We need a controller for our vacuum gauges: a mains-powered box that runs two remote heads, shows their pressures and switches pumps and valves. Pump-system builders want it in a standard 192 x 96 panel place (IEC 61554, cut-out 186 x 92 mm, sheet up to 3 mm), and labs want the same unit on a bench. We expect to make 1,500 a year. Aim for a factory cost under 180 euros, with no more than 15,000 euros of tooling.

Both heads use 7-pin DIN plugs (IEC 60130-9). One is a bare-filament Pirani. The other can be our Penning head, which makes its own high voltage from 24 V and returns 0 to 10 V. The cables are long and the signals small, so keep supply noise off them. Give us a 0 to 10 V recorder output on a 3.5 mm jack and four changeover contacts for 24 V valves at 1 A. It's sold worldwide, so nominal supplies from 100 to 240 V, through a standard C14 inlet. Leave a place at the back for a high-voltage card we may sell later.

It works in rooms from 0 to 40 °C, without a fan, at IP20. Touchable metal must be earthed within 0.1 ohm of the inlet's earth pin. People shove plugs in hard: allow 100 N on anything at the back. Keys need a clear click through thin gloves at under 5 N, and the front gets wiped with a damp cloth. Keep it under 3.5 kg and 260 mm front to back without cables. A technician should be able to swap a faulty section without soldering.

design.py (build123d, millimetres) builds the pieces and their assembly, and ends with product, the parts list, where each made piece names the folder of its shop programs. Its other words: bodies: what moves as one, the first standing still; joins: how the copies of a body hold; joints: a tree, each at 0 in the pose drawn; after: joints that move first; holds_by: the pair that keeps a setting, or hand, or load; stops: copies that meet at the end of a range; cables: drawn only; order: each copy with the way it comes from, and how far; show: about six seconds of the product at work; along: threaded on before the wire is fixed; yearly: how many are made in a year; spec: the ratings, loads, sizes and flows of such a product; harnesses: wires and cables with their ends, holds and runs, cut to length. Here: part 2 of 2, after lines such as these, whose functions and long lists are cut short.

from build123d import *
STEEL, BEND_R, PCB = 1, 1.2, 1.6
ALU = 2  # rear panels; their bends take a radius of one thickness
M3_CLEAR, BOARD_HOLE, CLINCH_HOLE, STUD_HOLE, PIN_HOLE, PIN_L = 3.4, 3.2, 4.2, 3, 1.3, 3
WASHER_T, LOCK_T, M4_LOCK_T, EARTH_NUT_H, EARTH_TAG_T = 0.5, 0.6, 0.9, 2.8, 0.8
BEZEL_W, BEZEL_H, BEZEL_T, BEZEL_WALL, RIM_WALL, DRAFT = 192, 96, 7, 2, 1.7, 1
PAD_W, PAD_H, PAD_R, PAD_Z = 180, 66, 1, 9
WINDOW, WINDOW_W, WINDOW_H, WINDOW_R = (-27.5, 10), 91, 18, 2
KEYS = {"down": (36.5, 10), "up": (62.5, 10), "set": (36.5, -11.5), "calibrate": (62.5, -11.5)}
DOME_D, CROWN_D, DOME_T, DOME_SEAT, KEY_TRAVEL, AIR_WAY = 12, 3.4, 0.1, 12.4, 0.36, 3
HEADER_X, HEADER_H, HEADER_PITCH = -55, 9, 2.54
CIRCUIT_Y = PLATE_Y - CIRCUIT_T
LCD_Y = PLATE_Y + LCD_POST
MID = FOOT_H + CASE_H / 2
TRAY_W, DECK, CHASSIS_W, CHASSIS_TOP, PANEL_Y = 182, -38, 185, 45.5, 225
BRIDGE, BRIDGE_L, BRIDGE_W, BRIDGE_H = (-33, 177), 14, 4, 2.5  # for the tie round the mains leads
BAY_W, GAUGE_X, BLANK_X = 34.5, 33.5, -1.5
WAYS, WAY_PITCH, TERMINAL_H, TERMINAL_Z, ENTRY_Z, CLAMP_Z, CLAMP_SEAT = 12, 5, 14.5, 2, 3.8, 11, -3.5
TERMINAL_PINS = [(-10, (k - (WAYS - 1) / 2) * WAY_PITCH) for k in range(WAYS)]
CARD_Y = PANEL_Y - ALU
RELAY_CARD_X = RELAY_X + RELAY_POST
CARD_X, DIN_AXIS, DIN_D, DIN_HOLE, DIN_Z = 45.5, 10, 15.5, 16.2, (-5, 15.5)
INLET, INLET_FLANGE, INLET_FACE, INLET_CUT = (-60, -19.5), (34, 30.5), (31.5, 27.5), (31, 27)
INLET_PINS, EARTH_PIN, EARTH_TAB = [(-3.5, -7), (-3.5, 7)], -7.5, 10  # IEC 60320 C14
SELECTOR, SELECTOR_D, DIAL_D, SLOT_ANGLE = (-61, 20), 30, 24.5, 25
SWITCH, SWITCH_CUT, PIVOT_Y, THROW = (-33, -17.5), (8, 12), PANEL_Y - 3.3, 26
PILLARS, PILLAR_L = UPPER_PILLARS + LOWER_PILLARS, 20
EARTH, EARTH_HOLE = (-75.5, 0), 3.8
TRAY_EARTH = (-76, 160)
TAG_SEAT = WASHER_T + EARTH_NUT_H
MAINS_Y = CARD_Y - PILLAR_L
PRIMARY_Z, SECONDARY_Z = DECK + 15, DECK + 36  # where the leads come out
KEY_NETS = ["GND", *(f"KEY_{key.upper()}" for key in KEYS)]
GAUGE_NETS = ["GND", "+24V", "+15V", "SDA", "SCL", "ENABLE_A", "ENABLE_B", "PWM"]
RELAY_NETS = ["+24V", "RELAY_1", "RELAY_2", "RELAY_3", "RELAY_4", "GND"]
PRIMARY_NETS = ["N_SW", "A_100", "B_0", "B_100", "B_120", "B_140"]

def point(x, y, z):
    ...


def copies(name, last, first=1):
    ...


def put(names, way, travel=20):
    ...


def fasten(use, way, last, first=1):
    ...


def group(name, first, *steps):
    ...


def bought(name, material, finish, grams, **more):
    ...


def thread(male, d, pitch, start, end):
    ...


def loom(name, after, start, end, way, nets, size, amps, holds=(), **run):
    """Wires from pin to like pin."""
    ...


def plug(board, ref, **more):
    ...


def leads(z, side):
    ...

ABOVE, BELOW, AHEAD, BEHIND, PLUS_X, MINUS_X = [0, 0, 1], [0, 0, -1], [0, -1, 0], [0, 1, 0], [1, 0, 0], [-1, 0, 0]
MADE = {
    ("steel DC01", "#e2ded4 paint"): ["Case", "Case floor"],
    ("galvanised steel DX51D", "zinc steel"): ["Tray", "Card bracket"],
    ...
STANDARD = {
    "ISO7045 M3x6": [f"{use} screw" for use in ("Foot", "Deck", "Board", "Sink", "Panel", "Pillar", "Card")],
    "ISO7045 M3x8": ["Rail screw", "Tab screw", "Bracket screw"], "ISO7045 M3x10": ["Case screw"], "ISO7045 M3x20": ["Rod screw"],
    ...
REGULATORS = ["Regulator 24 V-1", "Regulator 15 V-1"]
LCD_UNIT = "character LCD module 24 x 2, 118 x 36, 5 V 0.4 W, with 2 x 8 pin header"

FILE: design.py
TRANSFORMER = ["Transformer core-1", "Transformer coil-1", "Transformer frame-1"]
TRANSFORMER_UNIT = ("safety isolating transformer EI 66/23, IEC 61558-2-6, 30 VA, 0-100 + 0-100-120-140 V to 24 V, "
                    "with a 130 C thermal fuse in each primary, frame with feet, flying leads")
FOOT_UNIT = "rubber foot 15 x 8, screw hole M3, 5 kg"
DOME_UNIT = "tactile snap dome switch 12 mm, 3.4 N, momentary"
SWITCH_UNIT = "paddle switch DPST, 250 V 2 A, for boards"
SELECTOR_UNIT = "rotary voltage selector switch, 6 detented positions, series-parallel, 250 V 6 A, for boards"
TERMINAL_UNIT = "front-entry terminal block, 12 poles, pcb 5.00 mm, 2.5 mm2, 250 V 10 A"

product = {
    "name": "Pirani Penning gauge controller",
    "yearly": 1500,
    "pieces": {
        **{name: {"folder": name.lower().replace(" ", "_"), "material": material, "finish": finish}
           for (material, finish), names in MADE.items() for name in names},
        **{name: {"bought": size} for size, names in STANDARD.items() for name in names},
        # Their teeth lock the screws, and carry the earth on to the case, the other panels and the backing plate.
        **{f"{use} washer": bought("serrated contact washer M3, 8 x 0.6, NF E 25-511", "spring steel", "zinc steel", 0.2)
           for use in ("Case", "Deck", "Rail", "Stud", "Bracket")},
        "Frame washer": bought("serrated contact washer M4, 10 x 0.9, NF E 25-511", "spring steel", "zinc steel", 0.5),
        "Foot": bought(FOOT_UNIT, "rubber", "black rubber", 1.2),
        "Foot washer": bought(FOOT_UNIT, "mild steel", "zinc steel", 0.4),
        "Snap dome": bought(DOME_UNIT, "stainless spring steel 301", "nickel", 0.08),
        "Dome crown": bought(DOME_UNIT, "stainless spring steel 301", "nickel", 0.01),
        "LCD board": bought(LCD_UNIT, "glass-filled epoxy board", "green", 16),
        "LCD frame": bought(LCD_UNIT, "mild steel", "black", 11),
        "LCD screen": bought(LCD_UNIT, "glass and acrylic light guide", "#a3ada0, lit", 28),
        "Regulator 24 V": bought("voltage regulator LM317P, TO-220FP", "epoxy", "black plastic", 2),
        "Regulator 15 V": bought("voltage regulator L7815CP, TO-220FP", "epoxy", "black plastic", 2),
        "Transformer core": bought(TRANSFORMER_UNIT, "electrical steel", "blackened steel", 490),
        "Transformer coil": bought(TRANSFORMER_UNIT, "PA6-GF30 V0", "white plastic", 160),
        "Transformer frame": bought(TRANSFORMER_UNIT, "mild steel", "zinc steel", 50),
        "Rivet bush": bought("rivet bush M3, 9 x 3.5", "mild steel", "zinc steel", 2, set=True, threads=thread(False, 3, 0.5, 3.5, -ALU)),
        "Pillar": bought("hexagon standoff M3 x 20, female-female, 5.5 across flats, brass", "brass", "nickel", 3.5,
                         threads=thread(False, 3, 0.5, 0, PILLAR_L)),
        # From 100 to 140 V the fuse is T500 mA.
        "Mains inlet": bought("IEC appliance inlet C14, 10 A, with fuse T250 mA, snap-in, 2 mm panel, board pins", "pa6", "black plastic", 17),
        "Voltage selector": bought(SELECTOR_UNIT, "pa6", "black plastic", 12),
        "Selector dial": bought(SELECTOR_UNIT, "pa6", "black plastic", 3),
        "Mains switch": bought(SWITCH_UNIT, "pa6", "black plastic", 5),
        "Switch paddle": bought(SWITCH_UNIT, "pa6", "black plastic", 1),
        "Earth screw": bought("pan head screw M3.5 x 10", "mild steel", "zinc steel", 1.3, threads=thread(True, 3.5, 0.6, 0, -10)),
        "Earth washer": bought("toothed lock washer M3.5", "spring steel", "zinc steel", 0.1),
        "Earth nut": bought("hexagon nut M3.5", "mild steel", "zinc steel", 0.5, threads=thread(False, 3.5, 0.6, 0, EARTH_NUT_H)),
        "Head socket": bought("DIN socket, 7 poles and screen contact, right angle, for boards", "pa6", "black plastic", 6),
        "Recorder jack": bought("jack socket 3.5 mm, mono, metal shell, for boards", "brass", "nickel", 2),
        "Rivet": bought("blind rivet 2.4 x 6, dome, aluminium, grip 2 to 4", "aluminium", "aluminium", 0.1, set=True),
        "Relay terminals": bought(TERMINAL_UNIT, "pa6", "#d9590f plastic", 24, threads=[
            {"male": False, "d": 2.5, "pitch": 0.45, "from": [CLAMP_SEAT, y, CLAMP_Z], "to": [CLAMP_SEAT - 8, y, CLAMP_Z]} for _, y in TERMINAL_PINS]),
        "Terminal screw": bought(TERMINAL_UNIT, "mild steel", "blackened steel", 0.3, threads=thread(True, 2.5, 0.45, 0, -6)),
    },
    "bodies": {"frame": [], "paddle": ["Switch paddle-1"], "dial": ["Selector dial-1"],
               **{f"{key} dome": [f"Dome crown-{k}"] for k, key in enumerate(KEYS, 1)}},
    "joins": [
        ["Case floor-1", "Case-1", "weld"],  # spot welds on the lips, tacks on the rear frame, before the powder coat
        *[[a, b, "glue"] for a, b in (
            ("Foam strip-1", "Case-1"), ("Keypad circuit-1", "Backing plate-1"), ("Dome retainer-1", "Keypad circuit-1"),
            ("Keypad spacer-1", "Dome retainer-1"), ("Overlay-1", "Keypad spacer-1"), ("Window pane-1", "Overlay-1"))],
        # Self-clinching: the sheet flows into an undercut and a knurl or hexagon, which aren't drawn
        *[[fastener, sheet, "press"] for sheet, fasteners in {
            "Case floor-1": copies("Floor nut", 4), "Backing plate-1": copies("Stud", 4) + copies("LCD standoff", 4),
            "Tray-1": copies("Tray standoff", 6) + copies("Frame stud", 2) + copies("Rod stud", 2), "Mains panel-1": copies("Panel nut", 2),
            "Relay panel-1": copies("Panel nut", 4, 3) + copies("Card standoff", 4)}.items() for fastener in fasteners],
        *[[part, board, "solder"] for board, parts in {
            "Main board-1": REGULATORS, "Relay card-1": ["Relay terminals-1"],
            "Mains board-1": ["Mains inlet-1", "Voltage selector-1", "Mains switch-1"],
            "Gauge card-1": ["Head socket-1", "Head socket-2", "Recorder jack-1"]}.items() for part in parts],
        ["Mains inlet-1", "Mains panel-1", "snap"], ["Voltage selector-1", "Mains panel-1", "snap"],
        ["Rivet bush-1", "Mains panel-1", "stake"], ["Rivet bush-2", "Relay panel-1", "stake"],  # their serrations aren't drawn
        ["Rivet-1", "Card bracket-1", "stake"], ["Rivet-2", "Card bracket-2", "stake"],  # set by pulling a mandrel
    ],
    "joints": [
        {"name": "power", "type": "hinge", "on": "frame", "moves": "paddle", "at": point(SWITCH[0], PIVOT_Y, SWITCH[1]),
         "axis": PLUS_X, "range": [0, THROW], "holds_by": ["Switch paddle-1", "Mains switch-1"]},
        {"name": "voltage", "type": "hinge", "on": "frame", "moves": "dial", "at": point(SELECTOR[0], PANEL_Y, SELECTOR[1]),
         "axis": BEHIND, "range": [-90, 60], "holds_by": ["Selector dial-1", "Voltage selector-1"]},
        *[{"name": f"{key} key", "type": "slide", "on": "frame", "moves": f"{key} dome", "at": point(x, CIRCUIT_Y, PAD_Z + z),
           "axis": BEHIND, "range": [0, KEY_TRAVEL]} for key, (x, z) in KEYS.items()],
    ],
    "stops": [{"joint": f"{key} key", "at": KEY_TRAVEL, "between": [f"Dome crown-{k}", "Keypad circuit-1"]} for k, key in enumerate(KEYS, 1)],
    "harnesses": [
        {"name": "Earth", "after": "Pillar screw-1",
         "ends": {"inlet": {"on": "Mains inlet-1", "by": "spade 4.8", "out": AHEAD, "row": PLUS_X,
                            "at": point(INLET[0] + EARTH_PIN, MAINS_Y - PIN_L, INLET[1])},
                  "panel": {"on": "Earth screw-1", "by": "ring M3.5", "out": [-0.4, 0, 0.9], "row": AHEAD,
                            "at": point(EARTH[0], CARD_Y - TAG_SEAT, EARTH[1])},
                  "tray": {"on": "Earth screw-2", "by": "ring M3.5", "out": PLUS_X, "row": ABOVE, "after": "@mains",
                           "at": point(*TRAY_EARTH, DECK + TAG_SEAT)}},
         "runs": [["inlet", 85, point(-76, 178, 0), point(-82, MAINS_Y, 15), "panel"], ["inlet", 50, "tray"]],
         "wires": [["PE", "inlet.1", f"{end}.1", "0.75 mm2 green-yellow"] for end in ("panel", "tray")]},
        loom("Primary", "@mains", leads(PRIMARY_Z, 1), plug("Mains board", "J2", exit=BELOW), [28, "tie", 45],
             PRIMARY_NETS, "AWG22 600 V", 0.3, cover="sleeve",
             holds={"tie": {"tie": "Tray-1", "at": point(*BRIDGE, DECK + BRIDGE_H + 4), "along": BEHIND}}),
        loom("Secondary", "Frame nut-1", leads(SECONDARY_Z, -1), plug("Main board", "J1"), [50], ["AC1", "AC2"], "AWG20", 1.25),
        loom("Keys", "@main", plug("Keypad circuit", "J1"), plug("Main board", "J3"), [55], KEY_NETS, "AWG26", 0.01),
        loom("Gauges", "@gauges", plug("Main board", "J4"), plug("Gauge card", "J1"), [75], GAUGE_NETS, "AWG24", 0.2),
        loom("Relays", "@relays", plug("Main board", "J5"), plug("Relay card", "J1"), [90], RELAY_NETS, "AWG24", 0.1),
        {"name": "Display", "after": "@main",  # the ribbon runs along the display's back and is folded down to the main board
         "ends": {"lcd": {"on": "LCD board-1", "by": "IDC 16", "out": BEHIND, "row": BELOW, "exit": PLUS_X,
                          "at": point(WINDOW[0] + HEADER_X, LCD_Y + PCB + HEADER_H, PAD_Z + WINDOW[1])},
                  "main": plug("Main board", "J2", exit=AHEAD)},
         "runs": [{"via": ["lcd", 105, point(WINDOW[0], 27, PAD_Z + WINDOW[1]), point(WINDOW[0], 27, -18), "main"], "dressed": True}],
         "cables": [{"kind": "ribbon 16-way", "from": "lcd", "to": "main", "amps": 0.08}]},
    ],
    "order": [
        {"put": ["Tray-1"]}, put(copies("Tray standoff", 6) + copies("Frame stud", 2), BELOW), put(copies("Rod stud", 2), AHEAD),
        put("Earth screw-2", BELOW), put("Earth washer-2", ABOVE), put("Earth nut-2", ABOVE), put("Bezel-1", AHEAD),
        group("keypad", "Backing plate-1", put(copies("Stud", 4) + copies("LCD standoff", 4), AHEAD), put("Keypad circuit-1", AHEAD),
              put("Dome retainer-1", AHEAD), put("Keypad spacer-1", AHEAD), put("Window pane-1", AHEAD),
              put(copies("Snap dome", 4) + copies("Dome crown", 4), AHEAD), put("Overlay-1", AHEAD)),
        put("@keypad", AHEAD), put(copies("Stud washer", 4), BEHIND), put(copies("Stud nut", 4), BEHIND),
        put(["LCD board-1", "LCD frame-1", "LCD screen-1"], BEHIND), put(copies("LCD screw", 4), BEHIND),
        group("sink", "Heat sink-1", put(REGULATORS, PLUS_X), put(copies("Tab screw", 2), PLUS_X)),
        group("main", "Main board-1", put("@sink", ABOVE), put(copies("Sink screw", 2), BELOW)),
        put("@main", ABOVE, 90), put(copies("Board screw", 6), ABOVE),
        put(TRANSFORMER, ABOVE, 90), put(copies("Frame washer", 2), ABOVE, 90), put(copies("Frame nut", 2), ABOVE, 90),
        group("switch", "Mains board-1", put(["Mains switch-1", "Switch paddle-1"], BEHIND)),
        group("mains", "Mains panel-1", put(copies("Panel nut", 2), ABOVE), put("Rivet bush-1", BEHIND),
              put("Earth screw-1", BEHIND), put("Earth washer-1", AHEAD), put("Earth nut-1", AHEAD),
              put(copies("Pillar", 4), AHEAD), put(copies("Panel washer", 2), BEHIND), put(copies("Panel screw", 4), BEHIND),
              put(["Mains inlet-1"], BEHIND, 40), put(["Voltage selector-1", "Selector dial-1"], BEHIND, 40),
              put("@switch", AHEAD, 70), put(copies("Pillar screw", 4), AHEAD), put("Earth washer-3", AHEAD, 70), put("Earth nut-3", AHEAD, 70)),
        put("@mains", ABOVE, 90), *fasten("Deck", BELOW, 2), put("Earth washer-4", ABOVE, 90), put("Earth nut-4", ABOVE, 90),
        group("relay card", "Relay card-1", put(["Relay terminals-1", *copies("Terminal screw", WAYS)], PLUS_X)),
        group("relays", "Relay panel-1", put(copies("Panel nut", 4, 3), ABOVE), put("Rivet bush-2", BEHIND),
              put(copies("Card standoff", 4), MINUS_X), {"put": ["@relay card"], "path": [[0, -3, 0], [40, 0, 0]]},
              put(copies("Card screw", 4), PLUS_X)),
        put("@relays", ABOVE, 90), *fasten("Deck", BELOW, 4, 3),
        group("gauge card", "Gauge card-1", put([*copies("Head socket", 2), "Recorder jack-1", *copies("Card bracket", 2)], MINUS_X),
              put(copies("Bracket screw", 2), PLUS_X), put(copies("Bracket washer", 2), MINUS_X), put(copies("Bracket nut", 2), MINUS_X)),
        group("gauges", "Gauge panel-1", put("@gauge card", AHEAD), put(copies("Rivet", 2), BEHIND)),
        put("@gauges", ABOVE, 90), put("Blank panel-1", ABOVE, 90), {"put": copies("Tie rod", 2), "path": [[0, 8, 0], [0, 0, 20]]},
        put("Rail-1", ABOVE), put(copies("Rail washer", 6), BEHIND), put(copies("Rail screw", 4) + copies("Rod screw", 2), BEHIND, 30),
        group("floor", "Case floor-1", put(copies("Floor nut", 4), ABOVE)),
        group("case", "Case-1", put("@floor", AHEAD, 230), put(copies("Foot", 4) + copies("Foot washer", 4), BELOW),
              put(copies("Foot screw", 4), BELOW), put("Foam strip-1", BEHIND)),
        put("@case", BEHIND, 240), *fasten("Case", BEHIND, 2),
    ],
    "show": [{"move": {"voltage": 60}, "seconds": 1}, {"move": {"voltage": -30}, "seconds": 1}, {"move": {"voltage": 0}, "seconds": 0.5},
             {"move": {"power": THROW}, "seconds": 0.5}, {"light": True, "seconds": 1.5},
             *[{"move": {f"{key} key": bend}, "seconds": 0.2} for key in KEYS for bend in (KEY_TRAVEL, 0)]],
    "spec": {"size": [BEZEL_W, 235, MID + BEZEL_H / 2], "grams": 2990, "volts": 240, "watts": 30, "ip": 20, "range_c": [0, 40],
             "vacuum": [], "wetted": [],
             "mates": [["Tray-1", "panel cut-out 186 x 92, IEC 61554"], ["Mains inlet-1", "IEC 60320 C14"], ["Recorder jack-1", "jack 3.5"],
                       ["Head socket-1", "DIN 7-pin, IEC 60130-9"], ["Head socket-2", "DIN 7-pin, IEC 60130-9"]],
             "loads": [{"on": copy, "newtons": 100, "way": AHEAD, "at": point(x, PANEL_Y, z)} for copy, (x, z) in (
                 ("Mains inlet-1", INLET), ("Head socket-2", (CARD_X - DIN_AXIS, DIN_Z[1])), ("Blank panel-1", (BLANK_X, 0)),
                 ("Relay terminals-1", (RELAY_CARD_X + PCB + CLAMP_Z, TERMINAL_Z)))]},
}
